Hand-over note: visit to a sewer equipment rental firm

They rent camera vans to contractors and want their own **tethered sewer inspection crawler**: it drives along a pipe and sends back pictures of the wall. We would build 150 a year. It's a premium product; a unit stuck under a road costs them more than the purchase does.

**Where it works**
- Round pipes from 450 to 1,500 mm bore, in runs of up to 450 m. Conversion to narrower pipes should be possible later without opening the body.
- It goes down on its tether through a 600 mm manhole. At most 850 mm long without the tether's plug, and 50 kg, so that two people can carry it.
- Sewage, grit, 0 to 50 °C; IP68 at 3 m of water.
- It must straddle stones 80 mm high.

**What it must do**
- Pull the tether with 200 N, and travel at 25 m/min on easy stretches. It must steer.
- Show any point of the wall, with optical zoom, also looking back: at least 120° to either side of straight ahead. The camera should sit on the pipe's centreline in bores from 500 to 750 mm.
- Carry an extra lamp or locating sonde of 0.5 kg beside the camera.
- If a drive motor or its fuse fails, the crew hauls the crawler out by the tether with up to 1,000 N. It must then roll freely.

**What is fixed**
- Their reels carry 457 m of 16 mm tether: ten cores of 0.75 mm² and two of 1.5 mm², with a twelve-pin plug. The reel measures distance.
- Their vans supply 48 V equipment and can be given new controllers.

Every week another crew drives it, some for the first time. It comes back hosed down at best, with punctures and knocks. The depots have hand tools and want to turn a unit round the same day.

---

**What the pipe and the tether ask**

Two loads size the drive: 200 N of steady pull, and turning on the spot. I carry a mass of 36 kg, so the crawler weighs 353 N, and 200 N of pull needs a friction coefficient of 0.57. Weight low in the body is therefore useful, up to the 50 kg limit. Hauling out puts 1,000 N on everything between the plug and the chassis.

**Wheels for a round pipe**

A flat track would bear only on its outer edge in a round pipe. Four pneumatic tyres follow the wall better. I take the 4.10-4 size, 267 mm across and 100 wide, on split rims with inner tubes that a depot can mend. The track is 270 mm, so the width is 370. In a 450 mm pipe the tyres' shoulders touch first, and the axles run about 17 mm below the pipe's centre, with nearly 40 mm free at each side. Between the wheels the hubs clear the ground by 90 mm and the belly by 98.

**One motor a side, six stubs**

A motor for each wheel would give a wheel only its own torque when the other spins. One motor a side, with a gear train, can put all its torque on the wheel that grips. The train has module 2 gears: 19 teeth on each stub and three idlers of 17 between neighbours, an odd number, so all stubs of a side turn alike. A chain would need tensioning behind a sealed plate.

The axle pitch is 140 mm. The large tyres use the front and rear stubs, 280 mm apart, which leaves 13 mm between treads. The middle stubs carry bare hubs, so that small wheels can later be driven on all six stubs in narrower pipes. Each hub sits on a 15 mm hexagon with one M6 screw and comes off without breaking a seal.

With half the weight on one wheel, a stub sees 177 N × 72 mm = 13 N m at the root of its 15 mm hexagon, or about 37 MPa in hardened 420 stainless. A skid turn adds 0.6 × 177 N × 133 mm = 14 N m, which makes 77 MPa; the steel yields above 1,000, and the rest is margin for drops.

**Two speeds and a way out**

A 36 mm gear motor gives 6 N m at 72 rpm. In low gear (17 to 24 teeth twice, then bevels of 16 to 32) that makes 18 rpm, or 15 m/min, and 6 × 2 × 2 × 0.7 = about 17 N m a side, rated at 16: 120 N at the tread, 240 N in all. Direct drive gives 30 m/min but only half the pull. Neither ratio alone meets both targets. A motor of twice the power would draw twice the current, and 1.6 A already loses 34 V in 21 ohms of tether.

Skid steering asks about 110 N a side at a friction of 0.6 (0.6 × 353 × 140 / 270), just within the rating and half the peak.

Between the two gears the dog ring engages nothing, and that is the freewheel. One 16 mm spindle motor shifts both sides by 6.5 mm. Its fork pushes each ring through a spring finger of its own, so one jammed ring doesn't stop the other. A ring held by torque lets go when the tether is slackened. The selector is fed from the electronics' supply, not from the drive motors' pairs, so it survives a blown motor fuse.

**Lifting the camera to the centreline**

In a 750 mm pipe the camera must sit about 207 mm above the axles. A fixed mast of that height wouldn't enter a 450 mm pipe, and a column would have to pack its stroke into a body 73 mm high. A single arm would tilt the camera. I use a parallelogram with 208 mm arms that swing 85°. Folded, the barrel lies in a rubber-lined trough, 46.5 mm above the axles; raised, it stands 254 mm above them. The arms' planes stay at least 20 mm apart, so the linkage has no dead point.

Camera, saddle and payload, an estimated 5.4 kg, ask 5.4 × 9.81 × 0.208 = 11 N m, and the arms about 0.5 more. A 1.6 N m motor turns a Tr12 × 2 screw, whose bronze nut carries a rack for a 22-tooth pinion: 1.6 × 52 × 0.22 = 18 N m even with poor grease, rated at 15. The screw's lead angle is 3.3°, so it locks itself and needs no brake.

The controller holds the motor to 1.3 N m, the least that still gives the rated 15 with poor grease. Should that limit fail against the crown of a pipe, a well-greased drive can stall at about 3.2 × 52 × 0.35 = 58 N m. The arm shaft is therefore of hardened 420 stainless; 29 N m through each 10 mm hexagon, with its end screw's thread inside, is about 165 MPa.

**A head that sees the whole wall**

Endless rotation about the barrel, combined with pan of 142.5° to either side, covers the wall and the view back. A slip ring takes the wires across the endless axis; at the pan axis a flat spiral of cable is enough. Both axes have the same 0.8 N m motor with a slip clutch, which gives 1.2 N m in rotation and 1.4 in pan. A kilogram 20 mm off the axis would ask 0.2, and the rest is for seal drag. Guards above and below the head take the knocks. The rotate seal is a pressure type for 5 bar.

**Twelve cores**

Each wheel motor and the lift has a pair of its own, driven from the surface. Data and video have a pair each. The 1.5 mm² pair feeds the electronics; at 48 V and 10.7 ohms it can pass 54 W, against a peak need of 38. The drivers of these three motors and the stop button stay in the van; the small motors of selector and camera have theirs on board. Two camera leads run along the right upper arm and loop at the saddle; a third lead feeds the lift.

**Hauling and lowering**

The tether's connector hinges from straight back to straight up, so the crawler can hang nose-down in the manhole and settle level below. Its cross-section then has a diagonal of about 460 mm, and needs just under 500 with the slight tilt that the high hinge gives it. Two M4 screws lock the plug, each in double shear: 1,000 N / (4 × 8.8 mm²) = 28 MPa. The wires leave through a hollow hinge pin, out of harm's way.

**Materials and processes for 150 a year**

Castings would need patterns and then nearly all the same machining, so most pieces are cut from bar and plate. Chassis, side plates, hood and belly cover are free-cutting brass, three times as heavy as aluminium, where weight helps grip. The gear bays are 55 mm deep, so their corners have a 6.5 mm radius for a stout cutter. Most tail, lift and camera pieces are aluminium. Where sewage reaches them they must be anodised, as brass and steel beside them speed corrosion; the model has that only on end cap, fork and head. The drive's spur gears are hobbed from 16MnCr5 and case-hardened. Motors, bearings, seals, bevel gears, lift screw, tyres and zoom block are bought.

**Assembly and the depot's bench**

Dowels and the selector's fork and rod go into the chassis first, then on each side bushes, pins, bevels, stubs, gearbox shafts, idlers and the side plate, and last the layshafts. The motor housing is built on the bench with its connector and bolted on with the tail by four long screws. Board, belly cover and hood follow, then lift, camera, arms and wheels. Fill valves on body and camera serve for dry gas, against fogging, and for the leak test.

A wheel comes off with four M8 screws. The rim's own bolts hold it together meanwhile, so taking a wheel off can't open a rim under pressure. The lift screw is greased through a hatch.

**Check against the brief**

- Bores of 450 to 1,500 mm: met for fit. At 1,500 the camera stands about 400 mm above the invert, far below centre; lighting there is to be tested.
- Centreline from 500 to 750 mm: met, up to about 830.
- Length 850 mm: met, about 750. Manhole: met.
- Mass 50 kg: expected to be met at 36 kg, but the brass body may bring it to about 41; to be weighed.
- Stones of 80 mm: met, 90.
- Pull of 200 N: met by the motors with 240; grip on slime is to be tested. The tether, 184 mm up, also tips the crawler back with 37 N m, against 49 from a mass centred on the axles, and the raised camera sits further back. That balance is to be worked out; it may need ballast in the nose.
- Runs of 450 m: met for power, provided that the new controllers add the tether's drop, up to 63 V at a drive motor's 3 A peak. The picture over that length is to be tested. A dry tether of that length may drag more than 200 N; to be tested, and above 240 the drive must grow.
- 25 m/min: met, 30, at half the pull. Steering: to be tested on rough concrete; at 41 kg it asks about 125 N a side, just over the rating, so the motors' heating in long turns has to be worked out.
- View of 120° to either side: met, 142.5, though with the lift folded the front tyres hide part of the wall behind; the crew has to look at it before they pass. Payload of 0.5 kg: met, within the lift's 11.5 of 15 N m.
- Hauling at 1,000 N: met by calculation at the plug. At the hinge, 500 N × 3 mm puts about 235 MPa on the M5 screw's core, too much for soft 304; it must be ordered in class 70, good for 450. The pull also tips the housing about its lower edge, which puts about 1,000 N, or 115 MPa, on each upper tail screw. Freewheel after a motor or fuse failure: met on the level, once the tether is slackened to unload the dogs; to be tested on a slope. It can't be selected through a severed tether.
- IP68 at 3 m, 0 to 50 °C, sewage and grit: to be tested. The lip seals of the stubs and the lift shaft set the depth limit.
- Narrower pipes: the body is ready; the small wheels are still to be designed.
- Their twelve-pin plug: the model assumes its nose, neck and earth pin; the buyer must send its drawing.
- Same-day turnround with hand tools: wheels and stub seals change from outside; still to be timed.
- Cost: not costed.

The weakest point in careless hands is the lift, which has no slip clutch and without a torque limit could press on the crown with 58 / (0.208 × cos 43°) = about 380 N in a 450 mm pipe, and with some 1,600 N in one of 500, where the arms stand almost upright. At the controller's limit a well-greased drive gives 1.3 × 52 × 0.35 = 24 N m, which leaves about 160 and 660 N. Whether guards and rotate bearings stand that isn't worked out yet, and must be before release. On the surface, a hand between the folding arms would meet these 24 N m and the camera's weight as well, 24 + 11 = 35 N m. A torque limit alone can't make that harmless: the arms close on a finger with a lever of about 56 mm, so the camera's weight by itself puts 11 / 0.056 = about 200 N on it. The van's button therefore runs the lift only while it is held, and on the surface the lift obeys only a two-hand control beside the crawler, a box on a lead from the controller. The van's button is dead without a key, which whoever handles the crawler keeps until it is in the pipe, and takes back before it is hauled up the manhole. The box guards only the hands that press it, so the second carrier must stand clear. The circuit of controller and box is still to be designed, and proved before release; the model has neither.

design.py (build123d, millimetres) builds the pieces and their assembly, and ends with product, the parts list, where each made piece names the folder of its shop programs. Its other words: bodies: what moves as one, the first standing still; joins: how the copies of a body hold; joints: a tree, each at 0 in the pose drawn; stops: copies that meet at the end of a range; loops: pins that close a linkage; couples: gears, screws, belts and cables; rolls: how it runs on the floor; cables: drawn only; order: each copy with the way it comes from, and how far; show: about six seconds of the product at work; along: threaded on before the wire is fixed; yearly: how many are made in a year; spec: the ratings, loads, sizes and flows of such a product; drives: what moves each axis; tools: tool points with their payload. Part 1 of 4:

FILE: design.py
"""Tethered sewer inspection crawler: six driven stubs, electric parallelogram lift, pan-and-rotate zoom camera."""

from functools import cache
from math import acos, asin, atan2, cos, degrees, hypot, pi, radians, sin, sqrt, tan

from build123d import *


X, Y, Z = Vector(1, 0, 0), Vector(0, 1, 0), Vector(0, 0, 1)
SIDES = (1, -1)  # left, right
CUT = Mode.SUBTRACT

# Standard parts
PITCH = {2: 0.4, 2.5: 0.45, 3: 0.5, 4: 0.7, 5: 0.8, 6: 1, 8: 1.25, 10: 1, 12: 2}  # M10 x 1 of the lead sockets; Tr12 x 2 of the lift screw
CLEARANCE = {2: 2.4, 2.5: 2.9, 3: 3.4, 4: 4.5, 5: 5.5, 6: 6.6, 8: 9}
CAP_HEAD = {2.5: 4.5, 3: 5.5, 4: 7, 5: 8.5, 6: 10}
BUTTON_HEAD = {2.5: 4.7, 3: 5.7, 4: 7.6, 5: 9.5, 6: 10.5, 8: 14}
NUTS = {3: (5.5, 2.4), 6: (10, 5.2)}
BEARINGS = {"6804": (20, 32, 7), "6801": (12, 21, 5), "698": (8, 19, 6)}
NEEDLES = {"HK0810": (8, 12, 10), "HK1010": (10, 14, 10), "HK1816": (18, 24, 16)}
BUSHES = {8: (10, 7.5, 15, 1), 12: (14, 7, 20, 1), 15: (17, 12, 23, 1), 20: (23, 11.5, 30, 1.5)}  # ISO 3547, by bore: outside, length, flange and its thickness
GROOVE = {2: (2.5, 1.55), 1.5: (2, 1.15)}  # O-ring cord: width and depth of its groove
MOTOR_KEY_W, MOTOR_KEY_Z, MOTOR_KEY_IN_HUB = 3, (2.5, 14.5), 1.4  # DIN 6885, on the drive motor's shaft
DOWEL_D, DOWEL_L = 4, 10  # ISO 2338
HALL_D, HALL_L, MAGNET_D, MAGNET_T = 3, 8, 2, 1
PRESS, SLIP, HEX_PLAY = 0.04, 0.04, 0.15
BEARING_FIT, DOWEL_FIT, BOND_GAP = 0.01, 0.03, 0.03  # M7 seats; undersize reamers for dowels; room for retaining compound
# Bearing journals are k5, or h6 under needles; they are drawn at their nominal size, simplified, but those of the rotate shaft and the lift screw are slip fits, 0.02 under size
# A flanged bush's seat is chamfered by the flange's thickness, which clears the bend under the flange
BUSH_JOURNAL = {12: 11.98, 15: 14.98, 20: 19.97}  # f7, by the bore of the ISO 3547 bush
PAN_SEAT = BEARINGS["6801"][1] + BOND_GAP
NEEDLE_SEAT = {size: outside - 0.03 for size, (_, outside, _) in NEEDLES.items()}  # N7, on cups that are drawn oversize
SCREW_SOCKET = {2: 1.5, 2.5: 2, 3: 2.5, 4: 3, 5: 4, 6: 5, 8: 5}

# Wheels
TYRE_D, TYRE_W, TREAD_PITCHES = 267, 100, 25
AXLE_Z = TYRE_D / 2
AXLE_PITCH, TRACK = 140, 270
AXLES = (-AXLE_PITCH, 0, AXLE_PITCH)
BEAD_D, BEAD_W, RIM_D, RIM_T, RIM_HOLE = 102, 60, 128, 2, 50  # 4 inch split rim
WHEEL_PCD, VALVE_ANGLE, VALVE_Z = 71, 45, 8
RIM_BOLT_R, RIM_BOLT_POCKET = 31.5, (11, 3.6)  # the rim's own bolts have their heads in the hub's face
HUB_D, HUB_BORE, HUB_SKIRT, HUB_WEB, MIDDLE_HUB_D = 86, 46, 11, 12, 28

# Chassis: origin on the middle axle
NOSE, REAR, BELLY, DECK, HALF = 186, -223, -35, 38, 50
NOSE_BEVEL = 24
PLATE_T, PLATE_REAR = 6, -172
CORE = HALF - PLATE_T
CAMERA_H, TROUGH_R, TROUGH_REAR = 46.5, 35.5, -96
LINER_T, LINER_X = 1.5, (85, 183)
GEAR_WALL, GEAR_ROOM_R = 31, 22.5
BAY_R, BAY_FLOOR, WELL_W, WELL_FLOOR = 6.5, -17.3, 25, -27
SPEED_BAY, SPEED_BAY_W = (-215, -183.8), 80
PINION_BAY, PINION_BAY_W = (-173.5, -156), 78
BEVEL_BAY, BEVEL_BAY_W = (PINION_BAY[0], -114), 40
BOARD_BAY, BOARD_BAY_W, BOARD_BAY_R, BOARD_ROOF = (-111, -12), 43, 4.5, 1
COVER_X, COVER_W, COVER_T = (-118, -5), 66, 4
GALLERY_D, GALLERY_Y, GALLERY_H, GALLERY_END = 10, 19.5, -24, -106.5  # closed wire ways under the gear bays
BOSS_D, BOSS_L = 30, 8.3  # round the input bearings
PLATE_SCREWS = [(s * x, h) for x in (25, 85, 148) for s in SIDES for h in (29.5, -29.5)]
JACKING_THREADS, GREASE_PORT = [(s * 116, s * 29.5) for s in SIDES], (70, 18)
COVER_SCREWS = [(sum(COVER_X) / 2 + k * 48, s * 28.5) for k in (-1, 0, 1) for s in SIDES]
HOOD_SCREWS = [(x, s * y) for x, y in ((-216, 46), (-179, 46), (-144, 35), (-115, 30.5)) for s in SIDES]
HOOD_DOWELS, HOUSING_DOWELS = [(-197, s * 46) for s in SIDES], [(s * 45, -10) for s in SIDES]
HOOD_FRONT, HOOD_FLANGE, HOOD_SEAT, HOOD_TOP, HOOD_RAKE, HOOD_NOSE_W = -104, 6, 15.5, 36.5, 18, 52
MAIN_BOARD, MAIN_BOARD_X, BOARD_T, SPACER_L = (92, 39), -60, 1.6, 5
MAIN_BOARD_HOLES = [(a * 42, b * 15.5) for a in SIDES for b in SIDES]
MAIN_PLUGS = {"tether": (-38, 0), "left motor": (-8, -13), "right motor": (-8, 13), "lift": (9, -15.5), "selector": (28, 15.5), "camera": (11, 15.5)}
MICRO_FIT, JST_PH, JST_ZH = (9.9, 17.6), (6, 8), (4.5, 5.6)  # height of the header, and with its plug
PLUG_HIGH = {"tether": MICRO_FIT, "left motor": MICRO_FIT, "right motor": MICRO_FIT, "lift": JST_PH, "selector": JST_ZH, "camera": JST_PH}

# Side trains
AXLE_M, AXLE_TEETH, IDLER_TEETH, AXLE_GEAR_W = 2, 19, 17, 10
IDLER_STEP = AXLE_M * IDLER_TEETH
IDLERS = [s * AXLE_PITCH / 2 + k * IDLER_STEP for s in (-1, 1) for k in (-1, 0, 1)]
STUB_TURNS = [n * 360 / AXLE_TEETH for n in (2, 0, 1)]
IDLER_PIN_D, IDLER_PIN_L, IDLER_PIN_DEEP = 10, 24, 7.5
STUB_IN_D, STUB_D, GEAR_HEX, HUB_HEX, BEVEL_HEX, COLLAR_D, HUB_Y = 15, 20, 16, 15, 13, 26, 63
CARRIER_D, CARRIER_SEAT, CARRIER_PRESS, CARRIER_OUT, CARRIER_RING, STUB_SEAL = 48, 38, 0.08, 12, 42, (30, 7)

# Two-speed gearboxes and bevels
MOTOR_Y, BEVEL_M, BEVEL_TEETH, BEVEL_W, BEVEL_BACK = 19.5, 1.5, (16, 32), 8, 19.2
SPEED_M, SPEED_SMALL, SPEED_LARGE, SPEED_W, GEAR_BOSS, END_PLAY = 1.25, 17, 24, 6, 0.6, 0.2
LAY_H = SPEED_M * (SPEED_SMALL + SPEED_LARGE) / 2
INPUT_X, HIGH_X, LOW_X = -234, SPEED_BAY[0] + END_PLAY + GEAR_BOSS, SPEED_BAY[1] - END_PLAY - GEAR_BOSS - SPEED_W
DOGS, DOG_H, DOG_ANGLE, DOG_BORE, HIGH_DOG_D, LOW_DOG_D = 4, 2.4, 41, 13.6, 18, 22
SHIFT, SPLINE_AF, OUTPUT_D, BEVEL_PIN_X, BEVEL_PIN_Y = 6.5, 11, 10, -169.3, 3.2
LOW_WHEEL_SEAT = 12.01  # ground to the top of H7: its bush shares the needles' h6 journal
RING_W = LOW_X - HIGH_X - SPEED_W - SHIFT - 2 * (DOG_H + END_PLAY)
FINGER_X, FINGER_T, RING_GROOVE_D, RING_GROOVE_W = LOW_X - END_PLAY - DOG_H - RING_W / 2, 0.4, 17, 1.2
ROD_D, ROD_NOSE_D, ROD_H, ROD_FLAT, FORK_L, LAY_PLUG_T = 8, 6, -18.5, 3.5, 7, 2.5
FINGER_SCREWS, FINGER_ROOT, FINGER_TAB = [(s * 8.5, -23.2) for s in SIDES], -20.3, (2.2, 4)
SELECTOR_MOTOR = dict(d=16, gear=18, can_d=15.9, can=22, boss=8, shaft=5, out=22, pcd=12, screw=2)

# Motor housing and tail
HOUSING_L, HOUSING_WALL, HOUSING_TOP = 70, 13.5, 27
RECESS_L, RECESS_W, RECESS_H, EARTH_STUD = 8.5, 71, (-29.5, 16), (30, -22.5)
HOUSING_ROOM_W, HOUSING_ROOM_H = 77.4, (-29, 21.5)
TAIL_X = REAR - HOUSING_L
TAIL_L, TAIL_EDGE_H, TAIL_SLOPE, TAIL_RISE, TAIL_CROWN_R, TAIL_SEAT = 75, 13.5, 16, 13, 72, 20
TAIL_ROOMS = ((75, 36, 34), (66, 27, 42))  # width, height and depth, for the motors' ends and their leads
TAIL_SCREWS = [(s * 45, h) for s in SIDES for h in (4, -24)]
LEAD_X, LEAD_Y, TEST_VALVE = -242.5, 33, (-252, -14)
DRIVE_MOTOR = dict(d=36, gear=39.5, can_d=34, can=50, boss=22, shaft=8, out=15, pcd=28, screw=3)

# Tip-up connector: origin on its hinge
HINGE_X, HINGE_Z = -268, 184
YOKE_X, YOKE_GAP, YOKE_RIGHT, YOKE_LEFT, YOKE_BASE, YOKE_TOP = (-22, 11), 40, 5, 22, 3.5, 14
YOKE_FOOT = AXLE_Z + HOUSING_TOP - HINGE_Z
YOKE_SCREWS = [(x, s * 11) for x in (-15, 4) for s in SIDES]
CONNECTOR_X, CONNECTOR_W, CONNECTOR_Z, STOP_R, TIP_UP = (-35, 9), 39, (-19, 17), 15, 90
TETHER_NOSE_D, TETHER_NOSE_L, TETHER_D = 24, 18, 16
TETHER_LOCK, TETHER_NECK_D, TETHER_NECK_W, LOCK_SEAT, LOCK_THREAD = 7, 19, 4.3, -14, (7, 4)  # a screw passes each side of the plug's neck
WIRE_WAY_D, WIRE_WAY_Y, CHAMBER_D, PIN_SLEEVE_L, YOKE_SLEEVE_L = 9, 33, 18, 18, 15
PIN_STEM_D, PIN_STEM_L, PIN_D, PIN_L, PIN_SEAL = 13, 6.5, 16, 8.5, 6

# Lift: the box has its origin on the arm shaft
LIFT_X, LIFT_Z, ARM_L, LIFT_RANGE = -186, 212, 208, 85
LOWER_DX, LOWER_DZ = 62, -20
ARM_H, ARM_T, ARM_Y, ARM_BOSS_R = 18, 10, 45.5, 12
ROOT_Y, ROOT_T, JOG = 54, 11, (144, 161)
CLIPS, LEAD_D, LIFT_LEAD_D, LEAD_LOOP_X = ((78, ROOT_Y + ROOT_T), (170, ARM_Y + ARM_T)), 5, 6, 29
RAIL_X, RAIL_Y, RAIL_T, RAIL_H, RAIL_SCREWS = (-133, -22), 35, 9, 10.5, (-104, -70, -36)
RAIL_DOWELS = (-95, -45)
BOX_X, BOX_HALF, BOX_BOTTOM, BOX_RIM, LID_T = (-47, 51), 52, -25, 37, 6.5
BAR_FRONT, BAR_Y, BAR_BOTTOM, BAR_BEVEL = -14, (-55, 75), 5, 3
BOX_ROOM_X, BOX_ROOM_HALF, BOX_FLOOR, PEDESTAL = (-43, 47), 41, -16, 9
BOX_SCREWS = [(x, s * y) for x, y in ((10, 32), (40, 17)) for s in SIDES]
BOX_DOWELS = [(20, s * 24) for s in SIDES]
LID_SCREWS = [(x, s * 47.5) for x in (-36, -4, 38) for s in SIDES]
HATCH_X, HATCH_Y, HATCH_T, HATCH_MARGIN = (-22, 51), (-33, 52), 2, 4.5
HATCH_ROWS = [(a + HATCH_MARGIN, (a + b) / 2, b - HATCH_MARGIN) for a, b in (HATCH_X, HATCH_Y)]
HATCH_SCREWS = [(x, y) for i, x in enumerate(HATCH_ROWS[0]) for j, y in enumerate(HATCH_ROWS[1]) if (i, j) != (1, 1)]
WINDOW_X, WINDOW_Y = (-11, 38), (-20, 40)  # under the hatch, for greasing the screw
BOX_SOCKET, BOX_PORT, SIDE_PORTS = (-10, 1), (-19, 10), [(-42, BAR_Y[0], 31), (26, -BOX_HALF, 31)]
LIFT_BEARING_Y, LIFT_BUSH, LIFT_SEAL, LIFT_SHAFT_D, LIFT_HEX, LIFT_PIN_Y = 40.5, 12, (22, 4), 14, 10, 18.5
LIFT_SHOULDER_Y, LIFT_FLANGE_Y = LIFT_BEARING_Y - 0.4, LIFT_BEARING_Y + BUSHES[LIFT_BUSH][1] - BUSHES[LIFT_BUSH][3]
RACK_M, RACK_TEETH, LIFT_TEETH, LIFT_PINION_Y, LIFT_HUB_D, LIFT_HUB_END = 1.5, 6, 22, (-8, 13), 22, 24
SCREW_D, SCREW_H, SCREW_REAR, NUT_L, NUT_Y, NUT_TOP, NUT_PLAY = 12, 26.25, -42, 27.3, (-8.5, 13.5), 33.75, 0.2
LIFT_R = RACK_M * LIFT_TEETH / 2
NUT_X = LIFT_R * radians(LIFT_RANGE) / 2  # folded; raised, the nut stands as far behind the shaft
PINION_TURN = degrees((NUT_X - (RACK_TEETH - 1) / 2 * pi * RACK_M) / LIFT_R)
LIFT_GEAR_M, LIFT_GEAR_TEETH, LIFT_GEAR_W, LIFT_MOTOR_H = 1, 26, 5, 22.5
LIFT_MOTOR_Y = -sqrt((LIFT_GEAR_M * LIFT_GEAR_TEETH) ** 2 - (SCREW_H - LIFT_MOTOR_H) ** 2)
SCREW_TURN = degrees(atan2(-LIFT_MOTOR_Y, LIFT_MOTOR_H - SCREW_H))
REAR_LEG, FRONT_LEG, CARRIER_Y, THRUST_X, THRUST_W, LIFT_FLAT = (-32, -26), (26, 38.2), (-11.2, 37.5), 26.5, 5, 2.5
SCREW_END = FRONT_LEG[1] + BUSHES[8][3] + 0.1
PEDESTAL_X, PEDESTAL_Y, PINION_POCKET, PINION_FLOOR = (20, 32), 14, 26, -19.5
CARRIER_DOWELS = [(s * sum(PEDESTAL_X) / 2, 26) for s in SIDES]
CARRIER_SCREWS = [(x, y + s * 6.5) for x, y in CARRIER_DOWELS for s in SIDES]
SWITCH_X, SWITCH_Y, SWITCH_WALL = NUT_X + 1.6, NUT_Y[1] + 0.7, 22  # a switch trips 1.9 from the magnet's axis, one degree before the end
LIFT_MOTOR = dict(d=28, gear=33, can_d=27.7, can=35, boss=14, shaft=6, out=16, pcd=22, screw=3)

# Saddle and camera: origin on the barrel's axis, above the middle axle
CAMERA_Z = AXLE_Z + CAMERA_H
SADDLE_X, SADDLE_HALF, SADDLE_TOP, SADDLE_UNDER, SKIRT_FRONT, SKIRT_BOTTOM = (13, 189), 44, 38, 26, 100, 3
NOTCHES, BRIDGE_TOP, NOTCH_R = ((39, 63), (140, 163)), 35.5, 3
SADDLE_PIVOTS = [(LIFT_X + ARM_L + dx, LIFT_Z + dz - CAMERA_Z) for dx, dz in ((0, 0), (LOWER_DX, LOWER_DZ))]
CROSS_BAR, CROSS_BAR_X, CROSS_SCREW_Y, CROSS_HOLE_Y = (14, 124, 5), 84, 15, 45
SPARE_HOLES_X, SPARE_HOLES_Y, SIDE_HOLE = 177, 21, (96, 39.5)
BARREL_D, BARREL_BORE, BARREL_SEAT, BARREL_X = 66, 60, 60.5, (-57, 200)
CAP_SCREW_IN, CAP_SEAL_IN, CAP_SCREW_ANGLES = 6, 13.5, (60, 180, 300)
BARREL_MOUTH, MOUTH_L, MOUTH_RAMP, CAP_THREAD = 61.5, 9.5, 1.8, 3.7  # the O-rings pass the screw holes untouched
END_CAP_D, END_CAP_L, END_SPIGOT, UPSTAND_W, UPSTAND_TOP = 67.5, 25, 18, 34, 52
PLUG_Y, PLUG_H, WIRE_COVER, WIRE_COVER_H = 8, 44, (31, 39, 1.5), 31
NOSE_CAP_L, NOSE_SPIGOT, STANDOFF_R, STANDOFF_L, MOTOR_PLATE_T = 15, 28, 24, 20, 3
MOTOR_PLATE_X = BARREL_X[1] - NOSE_SPIGOT - STANDOFF_L - MOTOR_PLATE_T
NECK_X, NECK_D, NECK_SCREWS = (216, 226), 60, [(a * 16, b * 16) for a in SIDES for b in SIDES]
ROTATE_END, ROTATE_JOURNAL, ROTATE_FLAT, VENT_X, SLIP_RING_D, HOME_R = 156, 19.98, 5.5, 162.9, 12.5, 8.5
CAMERA_M, PINION_TEETH, ROTATE_TEETH, PAN_IDLER_TEETH, PAN_TEETH, CAMERA_GEAR_W = 0.8, 17, 28, 32, 36, 4
PINION_FLAT = 1.5
ROTATE_OFFSET = CAMERA_M * (PINION_TEETH + ROTATE_TEETH) / 2
CAMERA_MOTOR = dict(d=22, gear=26, can_d=21.9, can=42, boss=12, shaft=4, out=12, pcd=17, screw=2.5)
TRAY_T, TRAY_H, TRAY_L, TRAY_W, TRAY_FORK, TRAY_TAB, TRAY_BEND_R, TRAY_SCREW = 2, -6.5, 135, 50, (26, 28), 15, 2, (19, 4)
CAMERA_BOARD, CAMERA_BOARD_X = (100, 48), -83
CAMERA_BOARD_HOLES = [(a * 46, b * 20) for a in SIDES for b in SIDES]
CAMERA_PLUGS = {"supply": (-44, -6), "extra lamps": (-44, 8), "rotate motor": (16, -19), "home sensor": (35, 19), "slip ring": (44, 0)}

# Fork and head: origin on the pan axis
PAN_X, PAN_RANGE = 328, 142.5
FORK_X, FORK_BASE, FORK_HALF, FORK_GAP, FORK_TOP = (NECK_X[1] - PAN_X, 29), -57, 29, 32.5, 41.5
PAN_IDLERS = [-CAMERA_M * ((PAN_TEETH + PAN_IDLER_TEETH) / 2 + k * PAN_IDLER_TEETH) for k in (0, 1)]
PAN_MOTOR_X, PAN_MOTOR_Z, WIRE_WELL_X = PAN_IDLERS[1] - CAMERA_M * (PAN_IDLER_TEETH + PINION_TEETH) / 2, 34, -88
GUARD_R, GUARD_X, GUARD_CREASES, GUARD_END_R = 53, (-101, 53), (-87, 30), 43
GUARD_SCREWS = [(x, s * 22) for x in (-74, -25, 24) for s in SIDES]
FILL_VALVE, PAN_STOP_R = (-79, -20), 19
PAN_HOME_X, TRUNNION_STEM_D, TRUNNION_STEM_L, TRUNNION_D, TRUNNION_SEAL = -30, 9, 8.5, 11, 2
HEAD_R, HEAD_FLAT, HEAD_FACE, DOME_X, DOME_R = 47, 32, 27, -12, 41
RIB_PITCH, RIB_GAP, RIB_DEEP, RIB_COUNT, RIB_FIRST = 5, 2, 2.5, 14, 21
HEAD_ROOM, HEAD_ROOM_DEEP = (35, 46), 60
LENS_PLATE, WINDOW_D, LENS_SCREWS = (44, 64, 6), 26, [(a * 10, b * 28.7) for a in SIDES for b in SIDES]
LAMP_Y, LAMP_Z, LAMP_D, LAMP_DEEP, BEZEL_T, BEZEL_SCREW_Z = 33.5, 10, 18, 7, 3, 25
LAMP_ROOM_W, GASKET_SEAT_W, GASKET_SEAT, GASKET_T = 17, 21.4, 1.2, 1.5
LAMP_BOARD, LAMP_PADS = (35.5, 15.5), [(s * 2, 5) for s in SIDES]
MODULE_SCREWS = [(a * 9, b * 19.6) for a, b in ((1, 1), (-1, -1))]


# Features, used inside BuildPart
def around(size, middle=0):
    return middle - size / 2, middle + size / 2


def block(x, y, z, r=0, along=Axis.Z, mode=Mode.ADD):
    """A box between limits, its edges along one axis rounded."""
    low, high = Vector(min(x), min(y), min(z)), Vector(max(x), max(y), max(z))
    box = Solid.make_box(*(high - low), Plane(low))
    add(box.fillet(r, box.edges().filter_by(along)) if r else box, mode=mode)


def outline(points):
    """A flat face through corners (u, v) or (u, v, radius)."""
    with BuildSketch(mode=Mode.PRIVATE) as sketch:
        with BuildLine():
            Polyline(*[p[:2] for p in points], close=True)
        make_face()
        for u, v, r in [p for p in points if len(p) == 3]:
            fillet(sketch.vertices().sort_by_distance((u, v, 0))[0], r)
    return sketch.face()


def mirrored(points):
    """Corners above the u axis, followed by their mirror images."""
    return [*points, *[(p[0], -p[1], *p[2:]) for p in reversed(points)]]


def rounded(u, v, r):
    return outline([(u[0], v[0], r), (u[1], v[0], r), (u[1], v[1], r), (u[0], v[1], r)])


def slot(u, width):
    """A round-ended face between the limits u."""
    with BuildSketch(mode=Mode.PRIVATE) as sketch:
        with Locations((sum(u) / 2, 0)):
            SlotOverall(u[1] - u[0], width)
    return sketch.face()


def prism(face, plane, limits, mode=Mode.ADD):
    """The face laid in the plane and extruded between limits along its normal."""
    add(Solid.extrude(plane.offset(limits[0]) * face, plane.z_dir * (limits[1] - limits[0])), mode=mode)


def spun(points):
    """A solid of revolution about z through corners (diameter, z) or (diameter, z, chamfer)."""
    corners, path = [Vector(p[0] / 2, 0, p[1]) for p in points], []
    for k, (p, here) in enumerate(zip(points, corners)):
        path += [here + (corners[j % len(corners)] - here).normalized() * p[2] for j in (k - 1, k + 1)] if len(p) == 3 else [here]
    return Solid.revolve(Face(Wire.make_polygon(path)), 360, Axis.Z)


def turned(*points, plane=Plane.XY, mode=Mode.ADD):
    add(plane * spun(points), mode=mode)


def holes(places, way, *steps, point=False, lead=0):
    """Holes from each place along way; steps are (diameter, depth from the mouth); lead is the mouth's chamfer."""
    points, top = [(0, 0), *([(steps[0][0] + 2 * lead, 0)] if lead else [])], lead
    for d, deep in steps:
        points, top = [*points, (d, top), (d, deep)], deep
    tool = spun([*points, (0, top + point * steps[-1][0] / 2 / tan(radians(59)))])
    add([Plane(at, z_dir=way) * tool for at in places], mode=CUT)


def tapped(places, way, d, engaged):
    """Blind threads for screws that enter so far."""
    deep = engaged + 1.7 * PITCH[d]
    holes(places, way, (d, deep), (d - PITCH[d], deep + 2 * PITCH[d]), point=True)


def countersunk(places, way, d, through):
    holes(places, way, (CLEARANCE[d], through), lead=(2.24 * d - CLEARANCE[d]) / 2)


def polar(r, angle):
    return r * cos(radians(angle)), r * sin(radians(angle))


def seal_groove(path, cord, plane):
    """The groove of a face seal, sunk behind the plane."""
    wide, deep = GROOVE[cord]
    rim = path.outer_wire()
    prism(Face(rim.offset_2d(wide / 2), [rim.offset_2d(-wide / 2)]), plane, (-deep, 0), CUT)


def arc_groove(r, wide, start, end, plane, deep):
    with BuildSketch(mode=Mode.PRIVATE) as sketch:
        SlotArc(Edge.make_three_point_arc(*[polar(r, a) for a in (start, (start + end) / 2, end)]), wide)
    prism(sketch.face(), plane, (-deep, 0), CUT)


def dowel_holes(places, way, pressed):
    """Reamed for one half of a locating dowel, which is pressed in or slips in."""
    d, deep = (DOWEL_D - DOWEL_FIT, DOWEL_L / 2) if pressed else (DOWEL_D + BOND_GAP, DOWEL_L / 2 + 0.5)
    holes(places, way, (d, deep), (DOWEL_D - 0.2, deep + 0.6), lead=0.3)


def ring_groove(d, z, cord=1.5):
    """Corners of an O-ring's groove in a shaft, with z rising."""
    wide, deep = GROOVE[cord]
    return [(d, z - wide / 2), (d - 2 * deep, z - wide / 2), (d - 2 * deep, z + wide / 2), (d, z + wide / 2)]


def d_bore(d, flat, z):
    """A bore for a shaft with a flat on +x."""
    with BuildSketch(mode=Mode.PRIVATE) as sketch:
        Circle(d / 2 + BOND_GAP / 2)
        with Locations((flat + BOND_GAP / 2, 0)):
            Rectangle(d, d, align=(Align.MIN, Align.CENTER), mode=CUT)
    prism(sketch.face(), Plane.XY, z, CUT)


def hexagon(across, turn=0):
    return outline([polar(across / sqrt(3), turn + 60 * k) for k in range(6)])


def flats(across, z, turn=0):
    """Mills a shaft to a hexagon."""
    prism(Face(Wire.make_circle(across), [hexagon(across, turn).outer_wire()]), Plane.XY, z, CUT)


def half_tooth(m, teeth, r):
    """Half the angle that an involute tooth of 20 degrees fills at radius r, less its backlash."""
    involute = lambda a: tan(a) - a
    base = m * teeth / 2 * cos(radians(20))
    return degrees((pi / 2 - 0.08) / teeth + involute(radians(20)) - involute(acos(min(base / r, 1))))


def gear_face(m, teeth):
    """A spur gear's outline, one tooth on +x."""
    r, step, edges = m * teeth / 2, 360 / teeth, []
    radii = (r - 0.95 * m, r - 0.2 * m, r + m)
    flank = [(q, half_tooth(m, teeth, q)) for q in radii]
    for at in (k * step for k in range(teeth)):
        up, down = [polar(q, at - a) for q, a in flank], [polar(q, at + a) for q, a in reversed(flank)]
        root = [down[-1], polar(r - 1.25 * m, at + step / 2), polar(radii[0], at + step - flank[0][1])]
        edges += [Edge.make_three_point_arc(*p) for p in (up, [up[-1], polar(r + m, at), down[0]], down, root)]
    return Face(Wire(edges))


def teeth_on(m, teeth, z):
    prism(gear_face(m, teeth), Plane.XY, z)


def motor_screws(motor):
    return [polar(motor["pcd"] / 2, 45 + 90 * k) for k in range(4)]


SIDE_VIEW, END_VIEW = Plane.XZ, Plane.YZ  # normals -y and +x
UNDERSIDE = Plane((0, 0, 0), x_dir=X, z_dir=-Z)

# Paths of the face seals
PLATE_SEAL = slot(around(2 * (AXLE_PITCH + 25)), 50)
HOOD_SEAL = outline(mirrored([(-218.7, 41.7, 8), (-152.5, 41.7, 8), (-152.5, 25, 6), (-110.5, 25, 8)]))
COVER_SEAL = rounded((BOARD_BAY[0] - 2.5, BOARD_BAY[1] + 2.5), around(BOARD_BAY_W + 5), 7)
FRONT_SEAL = rounded(around(81.4), (-31.5, 18.5), 9)
REAR_SEAL = rounded(around(81.4), (-31.5, 23.5), 10)
CARRIER_SEAL = Face(Wire.make_circle((CARRIER_RING + 1.5) / 2))
BOX_SEAL = outline(mirrored([(3, 38, 5), (31, 38, 5), (31, 23.5, 5), (47, 23.5, 5)]))
LID_SEAL = rounded((-44.6, 48.6), around(86), 8)
HATCH_SEAL = rounded((WINDOW_X[0] - 2.5, WINDOW_X[1] + 2.5), (WINDOW_Y[0] - 2.5, WINDOW_Y[1] + 2.5), 8)
GUARD_SEAL = slot((-96.5, 18.3), 36.6)
LENS_SEAL = rounded(around(39), around(50), 8.5)


# Chassis
RAIL_MIDDLE = RAIL_Y + RAIL_T / 2
DECK_DOWELS = [*HOOD_DOWELS, *((x, s * RAIL_MIDDLE) for x in RAIL_DOWELS for s in SIDES)]


@cache
def make_chassis():
    with BuildPart() as chassis:
        prism(outline([(REAR, BELLY), (NOSE - NOSE_BEVEL, BELLY), (NOSE, BELLY + NOSE_BEVEL), (NOSE, DECK), (REAR, DECK)]), SIDE_VIEW, around(2 * HALF))
        # camera trough, its rear end rounded by the cutter
        trough = outline([(TROUGH_REAR, 0), (NOSE + 1, 0), (NOSE + 1, TROUGH_R), (TROUGH_REAR, TROUGH_R, 6)])
        revolve(SIDE_VIEW * trough.moved(Pos(0, CAMERA_H)), Axis((0, 0, CAMERA_H), X), mode=CUT)
        for s in SIDES:
            block((PLATE_REAR, NOSE), (s * CORE, s * HALF), (BELLY, DECK), mode=CUT)
            prism(slot(around(2 * (AXLE_PITCH + GEAR_ROOM_R)), 2 * GEAR_ROOM_R), SIDE_VIEW, (-s * GEAR_WALL, -s * CORE), CUT)
            holes([(x, s * GEAR_WALL, 0) for x in AXLES], -s * Y, (BUSHES[STUB_IN_D][0], BUSHES[STUB_IN_D][1]), lead=BUSHES[STUB_IN_D][3])
            holes([(x, s * GEAR_WALL, 0) for x in IDLERS], -s * Y, (IDLER_PIN_D - DOWEL_FIT, IDLER_PIN_DEEP), lead=0.4)
            tapped([(x, s * CORE, h) for x, h in PLATE_SCREWS], -s * Y, 4, 6)
        # gear bays, open to the hood, with a well between the galleries for the selector and the bevel wheels
        for bay, wide in ((SPEED_BAY, SPEED_BAY_W), (PINION_BAY, PINION_BAY_W), (BEVEL_BAY, BEVEL_BAY_W)):
            block(bay, around(wide), (BAY_FLOOR, DECK), BAY_R, mode=CUT)
        for bay in (SPEED_BAY, BEVEL_BAY):
            block(bay, around(WELL_W), (WELL_FLOOR, BAY_FLOOR), BAY_R, mode=CUT)
        tapped([(x, y, DECK) for x, y in HOOD_SCREWS], -Z, 4, 6)
        tapped([(x, s * RAIL_MIDDLE, DECK) for x in RAIL_SCREWS for s in SIDES], -Z, 4, 9.5)
        dowel_holes([(x, y, DECK) for x, y in DECK_DOWELS], -Z, True)
        # board bay, open to the belly
        block(BOARD_BAY, around(BOARD_BAY_W), (BELLY, BOARD_ROOF), BOARD_BAY_R, mode=CUT)
        block(COVER_X, around(COVER_W), (BELLY, BELLY + COVER_T), BAY_R, mode=CUT)
        tapped([(x, y, BELLY + COVER_T) for x, y in COVER_SCREWS], Z, 3, 4)
        tapped([(MAIN_BOARD_X + x, y, BOARD_ROOF) for x, y in MAIN_BOARD_HOLES], Z, 3, 5.4)
        # bores through the rear wall and the bearing wall
        walls, boss = PINION_BAY[0] - REAR, REAR - BOSS_L
        for s in SIDES:
            turned((0, boss), (BOSS_D, boss), (BOSS_D, REAR), (0, REAR), plane=Plane((0, s * MOTOR_Y, 0), z_dir=X))
        holes([(boss, s * MOTOR_Y, 0) for s in SIDES], X, (NEEDLE_SEAT["HK1816"], SPEED_BAY[0] - boss + 1), (NEEDLE_SEAT["HK1010"], walls + BOSS_L), lead=0.4)
        holes([(REAR, s * MOTOR_Y, LAY_H) for s in SIDES], X, (8 - DOWEL_FIT, walls), lead=0.4)
        holes([(REAR, s * GALLERY_Y, GALLERY_H) for s in SIDES], X, (GALLERY_D, GALLERY_END - REAR), point=True, lead=0.6)
        holes([(REAR, 0, ROD_H)], X, (ROD_D, SPEED_BAY[0] - REAR + 1), (ROD_NOSE_D, walls), lead=0.4)
        tapped([(REAR, y, h) for y, h in TAIL_SCREWS], X, 4, 10)
        dowel_holes([(REAR, y, h) for y, h in HOUSING_DOWELS], X, True)
    return chassis.part


@cache
def make_left_side_plate():
    with BuildPart() as plate:
        rear = PLATE_REAR + 0.2
        prism(outline([(rear, BELLY), (NOSE - NOSE_BEVEL, BELLY), (NOSE, BELLY + NOSE_BEVEL), (NOSE, DECK), (rear, DECK)]), SIDE_VIEW, (-PLATE_T, 0))
        chamfer(plate.edges().filter_by(Axis.X).group_by(Axis.Y)[-1].sort_by(Axis.Z)[-1], 3)
        holes([(x, PLATE_T, 0) for x in AXLES], -Y, (CARRIER_SEAT, PLATE_T), lead=0.4)
        holes([(x, PLATE_T, h) for x, h in PLATE_SCREWS], -Y, (7.5, 4), (CLEARANCE[4], PLATE_T))
        holes([(x, PLATE_T, h) for x, h in JACKING_THREADS], -Y, (4, PLATE_T))
        holes([(GREASE_PORT[0], PLATE_T, GREASE_PORT[1])], -Y, (6, PLATE_T))
        holes([(x, 0, 0) for x in IDLERS], Y, (IDLER_PIN_D + 0.05, 4), lead=0.4)
        seal_groove(PLATE_SEAL, 2, SIDE_VIEW)
        for x in AXLES:
            seal_groove(CARRIER_SEAL, 1.5, Plane((x, PLATE_T, 0), z_dir=Y))
    return plate.part


@cache
def make_right_side_plate():
    with BuildPart() as plate:
        add(make_left_side_plate())
        mirror(about=Plane.XZ, mode=Mode.REPLACE)
    return plate.part


@cache
def make_hood():
    nose_rear = LIFT_X + BOX_X[1] + 1
    with BuildPart() as hood:
        prism(outline(mirrored([(REAR, HALF), (PLATE_REAR, HALF), (PLATE_REAR + PLATE_T, CORE, 6.5), (-139, CORE, 2.5), (-139, 34.5, 6.5), (HOOD_FRONT, 34.5, 3)])), Plane.XY, (0, HOOD_FLANGE))
        prism(outline(mirrored([(REAR, 41), (-152, 41, 3), (-152, HOOD_NOSE_W / 2, 6.5), (nose_rear, HOOD_NOSE_W / 2)])), Plane.XY, (HOOD_FLANGE, HOOD_SEAT))  # low under the lift box
        prism(outline([(nose_rear, HOOD_FLANGE), (HOOD_FRONT, HOOD_FLANGE), (HOOD_FRONT - HOOD_RAKE, HOOD_TOP), (nose_rear, HOOD_TOP)]), SIDE_VIEW, around(HOOD_NOSE_W))
        chamfer(hood.edges().group_by(Axis.Z)[-1].filter_by(Axis.X), 5)
        block(SPEED_BAY, around(75), (0, 6), BAY_R, mode=CUT)
        seal_groove(HOOD_SEAL, 2, UNDERSIDE)
        holes([(x, y, HOOD_FLANGE) for x, y in HOOD_SCREWS], -Z, (CLEARANCE[4], HOOD_FLANGE))
        tapped([(LIFT_X + x, y, HOOD_SEAT) for x, y in BOX_SCREWS], -Z, 5, 7)
        holes([(x, y, 0) for x, y in HOOD_DOWELS], Z, (DOWEL_D + BOND_GAP, HOOD_FLANGE), lead=0.3)
        dowel_holes([(LIFT_X + x, y, HOOD_SEAT) for x, y in BOX_DOWELS], -Z, True)
    return hood.part


@cache
def make_belly_cover():
    with BuildPart() as cover:
        block((COVER_X[0] + 0.2, COVER_X[1] - 0.2), around(COVER_W - 0.4), (-COVER_T, 0), BAY_R)
        seal_groove(COVER_SEAL, 1.5, Plane.XY)
        countersunk([(x, y, -COVER_T) for x, y in COVER_SCREWS], Z, 3, COVER_T)
    return cover.part


LINER_ARC = 140


@cache
def make_trough_liner():
    with BuildPart() as liner:
        with BuildSketch(Plane.XY):
            with Locations((0, TROUGH_R - LINER_T / 2)):
                Rectangle(LINER_X[1] - LINER_X[0], LINER_T)
        revolve(axis=Axis.X, revolution_arc=LINER_ARC)
    return liner.part


def board(size, mounts):
    with BuildPart() as pcb:
        block(around(size[0]), around(size[1]), (0, BOARD_T), 2)
        holes([(x, y, 0) for x, y in mounts], Z, (3.2, BOARD_T))
    return pcb.part


def make_distribution_board():
    return board(MAIN_BOARD, MAIN_BOARD_HOLES)


# Stubs, side trains and hubs: z runs outward from the chassis' middle plane
GEAR_Y = (GEAR_WALL + 1.1, GEAR_WALL + 1.1 + AXLE_GEAR_W)
STUB_END, COLLAR_Y, BEVEL_FACE = HUB_Y + HUB_WEB - 0.5, CORE - 0.6, 10
BEVEL_PIN_ANGLE = 90 - STUB_TURNS[0]


def stub(inner_end):
    """Hexagons carry the torque into the gear and the hub."""
    inboard, outboard = BUSH_JOURNAL[STUB_IN_D], BUSH_JOURNAL[STUB_D]
    turned((0, inner_end), (inboard, inner_end, 0.6), (inboard, GEAR_Y[0]), (GEAR_HEX + 2, GEAR_Y[0], 0.5), (GEAR_HEX + 2, GEAR_Y[1]), (COLLAR_D, GEAR_Y[1]), (COLLAR_D, COLLAR_Y), (outboard, COLLAR_Y),
           (outboard, HUB_Y, 0.5), (HUB_HEX + 2, HUB_Y), (HUB_HEX + 2, STUB_END, 0.8), (0, STUB_END))
    flats(GEAR_HEX - HEX_PLAY, GEAR_Y)
    flats(HUB_HEX - 2 * SLIP, (HUB_Y, STUB_END))
    tapped([(0, 0, STUB_END)], -Z, 6, 9.5)


@cache
def make_axle_stub():
    with BuildPart() as shaft:
        stub(GEAR_WALL - 10.5)
    return shaft.part


@cache
def make_drive_stub():
    way, inner_end = Vector(*polar(1, BEVEL_PIN_ANGLE)), MOTOR_Y - BEVEL_BACK + 0.2
    with BuildPart() as shaft:
        stub(inner_end)
        flats(BEVEL_HEX - 2 * SLIP, (inner_end, BEVEL_FACE), BEVEL_PIN_ANGLE + 30)
        holes([way * STUB_IN_D / 2 + Z * BEVEL_PIN_Y], -way, (3, STUB_IN_D))
    return shaft.part


@cache
def make_axle_gear():
    with BuildPart() as gear:
        teeth_on(AXLE_M, AXLE_TEETH, (0, AXLE_GEAR_W))
        prism(hexagon(GEAR_HEX), Plane.XY, (0, AXLE_GEAR_W), CUT)
    return gear.part


@cache
def make_idler_gear():
    low, high = -0.9, AXLE_GEAR_W + 1.7
    with BuildPart() as gear:
        teeth_on(AXLE_M, IDLER_TEETH, (0, AXLE_GEAR_W))
        turned((0, low), (19, low), (19, high), (0, high))
        holes([(0, 0, high)], -Z, (NEEDLE_SEAT["HK1010"], high - low), lead=0.5)
    return gear.part


@cache
def make_seal_carrier():
    """Its press fit bears the wheel's side load, and closes the bore to the bush's size."""
    (bush, _, flange, thick), (seal, wide) = BUSHES[STUB_D], STUB_SEAL
    top, seat, bore = PLATE_T + CARRIER_OUT, CARRIER_SEAT + CARRIER_PRESS, bush + 0.01
    with BuildPart() as carrier:
        turned((flange + 1, 0), (seat, 0, 0.5), (seat, PLATE_T), (CARRIER_D, PLATE_T), (CARRIER_D, top, 1), (seal, top, 0.5), (seal, top - wide), (bore, top - wide), (bore, 1, thick), (flange + 1, 1))
    return carrier.part


HUB_FACE = TRACK / 2 - RIM_T - HUB_Y
RIM_BOLTS = [polar(RIM_BOLT_R, VALVE_ANGLE + 90 * k) for k in range(4)]


@cache
def make_hub_extension():
    spigot, top, recess = RIM_HOLE - 0.2, HUB_FACE + 2 * RIM_T, CARRIER_D + 4
    with BuildPart() as hub:
        turned((0, 0), (recess, 0), (recess, -HUB_SKIRT, 0.5), (HUB_D, -HUB_SKIRT, 5), (HUB_D, HUB_FACE, 1), (spigot, HUB_FACE), (spigot, top, 0.5), (HUB_BORE, top, 0.4), (HUB_BORE, HUB_WEB), (0, HUB_WEB))
        prism(hexagon(HUB_HEX), Plane.XY, (0, HUB_WEB), CUT)
        tapped([(*polar(WHEEL_PCD / 2, 90 * k), HUB_FACE) for k in range(4)], -Z, 8, 12)
        holes([(x, y, HUB_FACE) for x, y in RIM_BOLTS], -Z, RIM_BOLT_POCKET, point=True)
    return hub.part


@cache
def make_middle_hub():
    with BuildPart() as hub:
        turned((0, 0), (MIDDLE_HUB_D, 0, 0.5), (MIDDLE_HUB_D, HUB_WEB, 1.5), (0, HUB_WEB))
        prism(hexagon(HUB_HEX), Plane.XY, (0, HUB_WEB), CUT)
    return hub.part


# Two-speed gearboxes in constant mesh: z runs forward, x up
def dogs(z, way, d, turn=0):
    """Driving dogs on the face at z. A sprung ring drops into their 8 degrees of play within a quarter turn."""
    tooth = Solid.revolve(Plane.XZ * outline([(DOG_BORE / 2, z), (d / 2, z), (d / 2, z + way * DOG_H), (DOG_BORE / 2, z + way * DOG_H)]), DOG_ANGLE, Axis.Z)
    add([tooth.rotate(Axis.Z, turn - DOG_ANGLE / 2 + k * 360 / DOGS) for k in range(DOGS)])


INPUT_HUB, INPUT_L, PILOT_L = HIGH_X - GEAR_BOSS - INPUT_X, HIGH_X + SPEED_W - INPUT_X, NEEDLES["HK0810"][2] + END_PLAY


@cache
def make_input_pinion():
    """It runs in its own bearing, and sits loose on the motor's shaft, which gives it torque only."""
    hub, bore = NEEDLES["HK1816"][0], DRIVE_MOTOR["shaft"] + 0.1
    with BuildPart() as pinion:
        turned((0, 0), (hub, 0, 0.6), (hub, INPUT_HUB), (0, INPUT_HUB))
        teeth_on(SPEED_M, SPEED_SMALL, (INPUT_HUB, INPUT_L))
        dogs(INPUT_L, 1, HIGH_DOG_D, 180 / DOGS)
        holes([(0, 0, INPUT_L)], -Z, (NEEDLE_SEAT["HK0810"], PILOT_L + 1))
        holes([(0, 0, 0)], Z, (bore, INPUT_L), lead=0.5)
        block((0, bore / 2 + MOTOR_KEY_IN_HUB), around(MOTOR_KEY_W + 0.05), (0, INPUT_L), mode=CUT)
    return pinion.part


@cache
def make_low_wheel():
    top = SPEED_W + GEAR_BOSS
    with BuildPart() as wheel:
        teeth_on(SPEED_M, SPEED_LARGE, (0, SPEED_W))
        turned((0, SPEED_W), (18, SPEED_W), (18, top), (0, top))
        dogs(0, -1, LOW_DOG_D, 180 / DOGS)
        holes([(0, 0, top)], -Z, (LOW_WHEEL_SEAT, top), lead=0.4)
    return wheel.part


@cache
def make_dog_ring():
    (back, front), (a, b) = around(RING_W), around(RING_GROOVE_W)
    with BuildPart() as ring:
        turned((0, back), (LOW_DOG_D, back), (LOW_DOG_D, a), (RING_GROOVE_D, a), (RING_GROOVE_D, b), (LOW_DOG_D, b), (LOW_DOG_D, front), (0, front))
        dogs(front, 1, LOW_DOG_D)
        dogs(back, -1, HIGH_DOG_D)
        prism(hexagon(SPLINE_AF + HEX_PLAY), Plane.XY, (back, front), CUT)
    return ring.part


CLUSTER_L = LOW_X + SPEED_W - HIGH_X


@cache
def make_layshaft_cluster():
    top = CLUSTER_L + GEAR_BOSS
    with BuildPart() as cluster:
        turned((0, -GEAR_BOSS), (17, -GEAR_BOSS), (17, top), (0, top))
        teeth_on(SPEED_M, SPEED_LARGE, (0, SPEED_W))
        teeth_on(SPEED_M, SPEED_SMALL, (CLUSTER_L - SPEED_W, CLUSTER_L))
        holes([(0, 0, top)], -Z, (NEEDLE_SEAT["HK0810"], top + GEAR_BOSS), lead=0.4)
    return cluster.part


PILOT_X = HIGH_X + SPEED_W + END_PLAY - PILOT_L
SPLINE_Z, OUTPUT_L = (PILOT_L, LOW_X - END_PLAY - PILOT_X), PINION_BAY[1] - 2 - PILOT_X


@cache
def make_output_shaft():
    pilot = NEEDLES["HK0810"][0]
    with BuildPart() as shaft:
        turned((0, 0), (pilot, 0, 0.5), (pilot, PILOT_L), (OUTPUT_D, PILOT_L), (OUTPUT_D, OUTPUT_L, 0.5), (0, OUTPUT_L))
        prism(hexagon(SPLINE_AF), Plane.XY, SPLINE_Z)
        holes([(OUTPUT_D / 2, 0, BEVEL_PIN_X - PILOT_X)], -X, (3, OUTPUT_D))
    return shaft.part


def symmetric(points):
    """Corners right of the v axis, followed by their mirror images."""
    return [*points, *[(-p[0], *p[1:]) for p in reversed(points)]]


FORK_TOP_H, FORK_RELIEF = ROD_H + 7, 1.5
FORK_SCREW_X = (FORK_L + FORK_RELIEF) / 2


@cache
def make_shift_fork():
    """It slides on the well's floor, which keeps the rod from turning; its origin is on the face that the spring lies on."""
    half, foot = WELL_W / 2 - 0.5, WELL_FLOOR + 0.2
    with BuildPart() as fork:
        prism(outline(symmetric([(half, foot, 1), (half, ROD_H), (5.5, FORK_TOP_H)])), END_VIEW, (0, FORK_L))
        block((0, FORK_RELIEF), around(WELL_W), (FINGER_ROOT, FORK_TOP_H), mode=CUT)
        block((0, FORK_RELIEF), around(ROD_D + 2), (FINGER_SCREWS[0][1], FINGER_ROOT), mode=CUT)
        holes([(FORK_L, 0, ROD_H)], -X, (ROD_D, FORK_L), lead=0.3)
        holes([(FORK_L, y, h) for y, h in FINGER_SCREWS], -X, (3, FORK_L))
        holes([(FORK_SCREW_X, 0, FORK_TOP_H)], -Z, (3, FORK_TOP_H - ROD_H))
    return fork.part


@cache
def make_shift_spring():
    """A finger for each dog ring. While dogs butt or carry torque, it bends by up to the whole stroke, its tab tilting in the groove; it snaps the ring over once they are free."""
    tip, edge, inner = MOTOR_Y - RING_GROOVE_D / 2 - 0.3, MOTOR_Y - LOW_DOG_D / 2 - 0.5, ROD_D / 2 + 0.6
    low, top = FINGER_TAB
    with BuildPart() as spring:
        finger = [(inner, FINGER_SCREWS[0][1], 1.5), (inner, top, 1.5), (tip, top, 0.5), (tip, low, 0.5), (edge, low, 0.5), (edge, -7), (WELL_W / 2 - 0.7, FINGER_ROOT), (WELL_W / 2 - 0.7, WELL_FLOOR + 0.5, 1.5)]
        prism(outline(symmetric(finger)), Plane.XY, (0, FINGER_T))
        holes([(y, h, 0) for y, h in FINGER_SCREWS], Z, (3.2, FINGER_T))
    return spring.part


FORK_FACE, ROD_X = FINGER_X + FINGER_T / 2, (REAR - RECESS_L + SHIFT, PINION_BAY[0] + 1)
ROD_THREAD = SELECTOR_MOTOR["out"] - HOUSING_WALL + RECESS_L


@cache
def make_shift_rod():
    """The nut of the selector's screw. Its shoulder stops on the bearing wall in low gear, its rear end on the motor housing in high."""
    d, nose, (rear, front) = ROD_D - 0.06, ROD_NOSE_D - 0.06, ROD_X
    with BuildPart() as rod:
        turned((0, rear), (d, rear, 0.3), (d, SPEED_BAY[1], 0.3), (nose, SPEED_BAY[1]), (nose, front, 0.6), (0, front))
        block((ROD_FLAT, ROD_D), around(ROD_D), around(4, FORK_FACE + FORK_SCREW_X), mode=CUT)
        tapped([(0, 0, rear)], Z, SELECTOR_MOTOR["shaft"], ROD_THREAD)
    return rod.part

# Motor housing, tail and tip-up connector
@cache
def make_motor_housing():
    with BuildPart() as housing:
        block((-HOUSING_L, 0), around(2 * HALF), (BELLY, HOUSING_TOP), 3, Axis.X)
        block((-HOUSING_L, -HOUSING_WALL), around(HOUSING_ROOM_W), HOUSING_ROOM_H, 8.5, Axis.X, CUT)
        block((-RECESS_L, 0), around(RECESS_W), RECESS_H, BAY_R, Axis.X, CUT)
        wall = HOUSING_WALL - RECESS_L
        for motor, places, through in ((DRIVE_MOTOR, [(s * MOTOR_Y, 0) for s in SIDES], 19), (SELECTOR_MOTOR, [(0, ROD_H)], CLEARANCE[5])):
            holes([(-HOUSING_WALL, y, h) for y, h in places], X, (motor["boss"], 2.5), (through, wall), lead=0.3)
            countersunk([(-RECESS_L, y + a, h + b) for y, h in places for a, b in motor_screws(motor)], -X, motor["screw"], wall)
        holes([(-RECESS_L, s * GALLERY_Y, GALLERY_H + 0.5) for s in SIDES], -X, (GALLERY_D, wall))
        holes([(-RECESS_L, *EARTH_STUD)], -X, (3, wall))
        holes([(0, y, h) for y, h in TAIL_SCREWS], -X, (CLEARANCE[4], HOUSING_L))
        dowel_holes([(0, y, h) for y, h in HOUSING_DOWELS], -X, False)
        seal_groove(FRONT_SEAL, 1.5, END_VIEW)
        seal_groove(REAR_SEAL, 1.5, Plane((-HOUSING_L, 0, 0), x_dir=-Y, z_dir=-X))
        holes([(LEAD_X - REAR, s * LEAD_Y, HOUSING_TOP) for s in SIDES], -Z, (10, 15))
        holes([(HINGE_X - REAR + x, y, HOUSING_TOP) for x, y in YOKE_SCREWS], -Z, (4, 8))
        holes([(HINGE_X - REAR, WIRE_WAY_Y, HOUSING_TOP)], -Z, (WIRE_WAY_D + 5, GROOVE[1.5][1]), (WIRE_WAY_D, 11))
        holes([(TEST_VALVE[0] - REAR, HALF, TEST_VALVE[1])], -Y, (6, 13))
    return housing.part


TAIL_CROWN_H = TAIL_EDGE_H - sqrt(TAIL_CROWN_R ** 2 - HALF ** 2)  # centre of the crown at the joint face


@cache
def make_tail_block():
    with BuildPart() as tail:
        prism(outline(mirrored([(-TAIL_L, HALF, 10), (0, HALF)])), Plane.XY, (BELLY, HOUSING_TOP))
        crown = END_VIEW * Face(Wire.make_circle(TAIL_CROWN_R)).moved(Pos(0, TAIL_CROWN_H))
        add(Solid.extrude(crown, (-TAIL_L, 0, -TAIL_L * tan(radians(TAIL_SLOPE)))), mode=Mode.INTERSECT)
        prism(outline([(0, BELLY), (-TAIL_L, BELLY), (-TAIL_L, BELLY + TAIL_L * tan(radians(TAIL_RISE)))]), SIDE_VIEW, around(2 * HALF), CUT)
        for wide, high, deep in TAIL_ROOMS:
            prism(slot(around(wide), high), END_VIEW, (-deep, 0), CUT)
        holes([(-TAIL_L, y, h) for y, h in TAIL_SCREWS], X, (7.5, TAIL_L - TAIL_SEAT), (CLEARANCE[4], TAIL_L))
        for y, h in TAIL_SCREWS:  # the counterbores open into flutes
            prism(slot((-TAIL_L - 10, -TAIL_SEAT - 2), 7).moved(Pos(0, y)), Plane.XY, (h, HOUSING_TOP if h > 0 else BELLY), CUT)
    return tail.part


CHAMBER_Y = WIRE_WAY_Y - WIRE_WAY_D / 2 - 0.3
LOCK_SCREWS = [(CONNECTOR_X[0] + TETHER_LOCK, s * (TETHER_NECK_D / 2 + 2.2)) for s in SIDES]


@cache
def make_hinge_yoke():
    right, left, floor = -YOKE_GAP / 2 - YOKE_RIGHT, YOKE_GAP / 2 + YOKE_LEFT, YOKE_FOOT + YOKE_BASE
    with BuildPart() as yoke:
        prism(outline([(YOKE_X[0], YOKE_FOOT), (YOKE_X[1], YOKE_FOOT), (YOKE_X[1], YOKE_TOP, 3), (YOKE_X[0], YOKE_TOP, 3)]), SIDE_VIEW, (-left, -right))
        block(YOKE_X, around(YOKE_GAP), (floor, YOKE_TOP), mode=CUT)
        countersunk([(x, y, floor) for x, y in YOKE_SCREWS], -Z, 4, YOKE_BASE)
        holes([(0, right, 0)], Y, (6, YOKE_RIGHT), lead=0.3)
        holes([(-STOP_R, right, 0)], Y, (5, YOKE_RIGHT))
        holes([(0, left, 0)], -Y, (CHAMBER_D, left - CHAMBER_Y), lead=0.4)
        holes([(0, CHAMBER_Y, 0)], -Y, (PIN_D, CHAMBER_Y - YOKE_GAP / 2), lead=0.8)  # leads the pin's O-ring in
        holes([(0, WIRE_WAY_Y, YOKE_FOOT)], Z, (WIRE_WAY_D, -YOKE_FOOT))
    return yoke.part


@cache
def make_connector_housing():
    (rear, front), (bottom, top), half = CONNECTOR_X, CONNECTOR_Z, CONNECTOR_W / 2
    with BuildPart() as housing:
        prism(outline([(rear, bottom), (front - 4.5, bottom), (front, bottom + 4.5), (front, top - 3), (front - 3, top), (rear + 15, top), (rear, top - 3)]), SIDE_VIEW, (-half, half))
        holes([(rear, 0, 0)], X, (TETHER_NOSE_D, TETHER_NOSE_L), (18, TETHER_NOSE_L + 8), (12, 5 - rear), lead=0.5)
        holes([(0, half, 0)], -Y, (PIN_STEM_D, PIN_STEM_L + 0.5), (WIRE_WAY_D, half), lead=0.4)
        holes([(x, y, bottom) for x, y in LOCK_SCREWS], Z, (7.5, LOCK_SEAT - bottom), (4.1, LOCK_THREAD[0] - bottom))
        tapped([(x, y, LOCK_THREAD[0]) for x, y in LOCK_SCREWS], Z, 4, LOCK_THREAD[1])
        tapped([(0, -half, 0)], Y, 5, 8)
        arc_groove(STOP_R, 5.2, 180, 180 + TIP_UP, SIDE_VIEW.offset(half), 3.5)
    return housing.part


@cache
def make_hollow_hinge_pin():
    """The tether's pull bears on the land between the shoulder and the O-ring."""
    d, stem = PIN_D - SLIP, PIN_STEM_D + PRESS
    with BuildPart() as pin:
        turned((WIRE_WAY_D, -PIN_STEM_L), (stem, -PIN_STEM_L, 0.5), (stem, 0), (d, 0), *ring_groove(d, PIN_SEAL), (d, PIN_L, 0.4), (WIRE_WAY_D, PIN_L, 0.5))
    return pin.part


# Lift
@cache
def make_lift_rail():
    x, h = LIFT_X + LOWER_DX, LIFT_Z + LOWER_DZ - AXLE_Z - DECK
    with BuildPart() as rail:
        top = h + ARM_H / 2
        prism(outline([(RAIL_X[0], 0), (RAIL_X[1], 0), (RAIL_X[1], RAIL_H), (x + ARM_H / 2, RAIL_H, 5.5), (x + ARM_H / 2, top, 8), (RAIL_X[0], top, 8)]), SIDE_VIEW, around(RAIL_T))
        holes([(x, RAIL_T / 2, h)], -Y, (6, RAIL_T))
        holes([(a, 0, RAIL_H) for a in RAIL_SCREWS], -Z, (CLEARANCE[4], RAIL_H))
        dowel_holes([(a, 0, 0) for a in RAIL_DOWELS], Z, False)
    return rail.part


@cache
def make_upper_arm():
    end = ARM_L + ARM_H / 2
    with BuildPart() as arm:
        prism(slot((-ARM_H / 2, end), ARM_H), Plane.XY, (ARM_Y, ROOT_Y + ROOT_T))
        prism(outline(mirrored([(-ARM_BOSS_R, ARM_BOSS_R, 11), (10, ARM_BOSS_R), (30, ARM_H / 2)])), Plane.XY, (ARM_Y, ROOT_Y + ROOT_T))
        inner = [(-ARM_BOSS_R, ROOT_Y), (JOG[0] - 4, ROOT_Y, 8.5), (JOG[1] - 4, ARM_Y), (end, ARM_Y)]
        outer = [(end, ARM_Y + ARM_T), (JOG[1], ARM_Y + ARM_T, 8.5), (JOG[0], ROOT_Y + ROOT_T), (-ARM_BOSS_R, ROOT_Y + ROOT_T)]
        prism(outline(inner + outer), SIDE_VIEW, around(2 * ARM_BOSS_R), Mode.INTERSECT)
        prism(hexagon(LIFT_HEX), Plane.XY, (ROOT_Y, ROOT_Y + ROOT_T), CUT)
        holes([(ARM_L, 0, ARM_Y)], Z, (10, ARM_T), lead=0.4)
        holes([(x, 0, y) for x, y in CLIPS], -Z, (4, ROOT_T))
    return arm.part


@cache
def make_lower_arm():
    with BuildPart() as arm:
        prism(slot((-ARM_H / 2, ARM_L + ARM_H / 2), ARM_H), Plane.XY, (0, ARM_T))
        holes([(0, 0, 0), (ARM_L, 0, 0)], Z, (10, ARM_T), lead=0.4)
    return arm.part
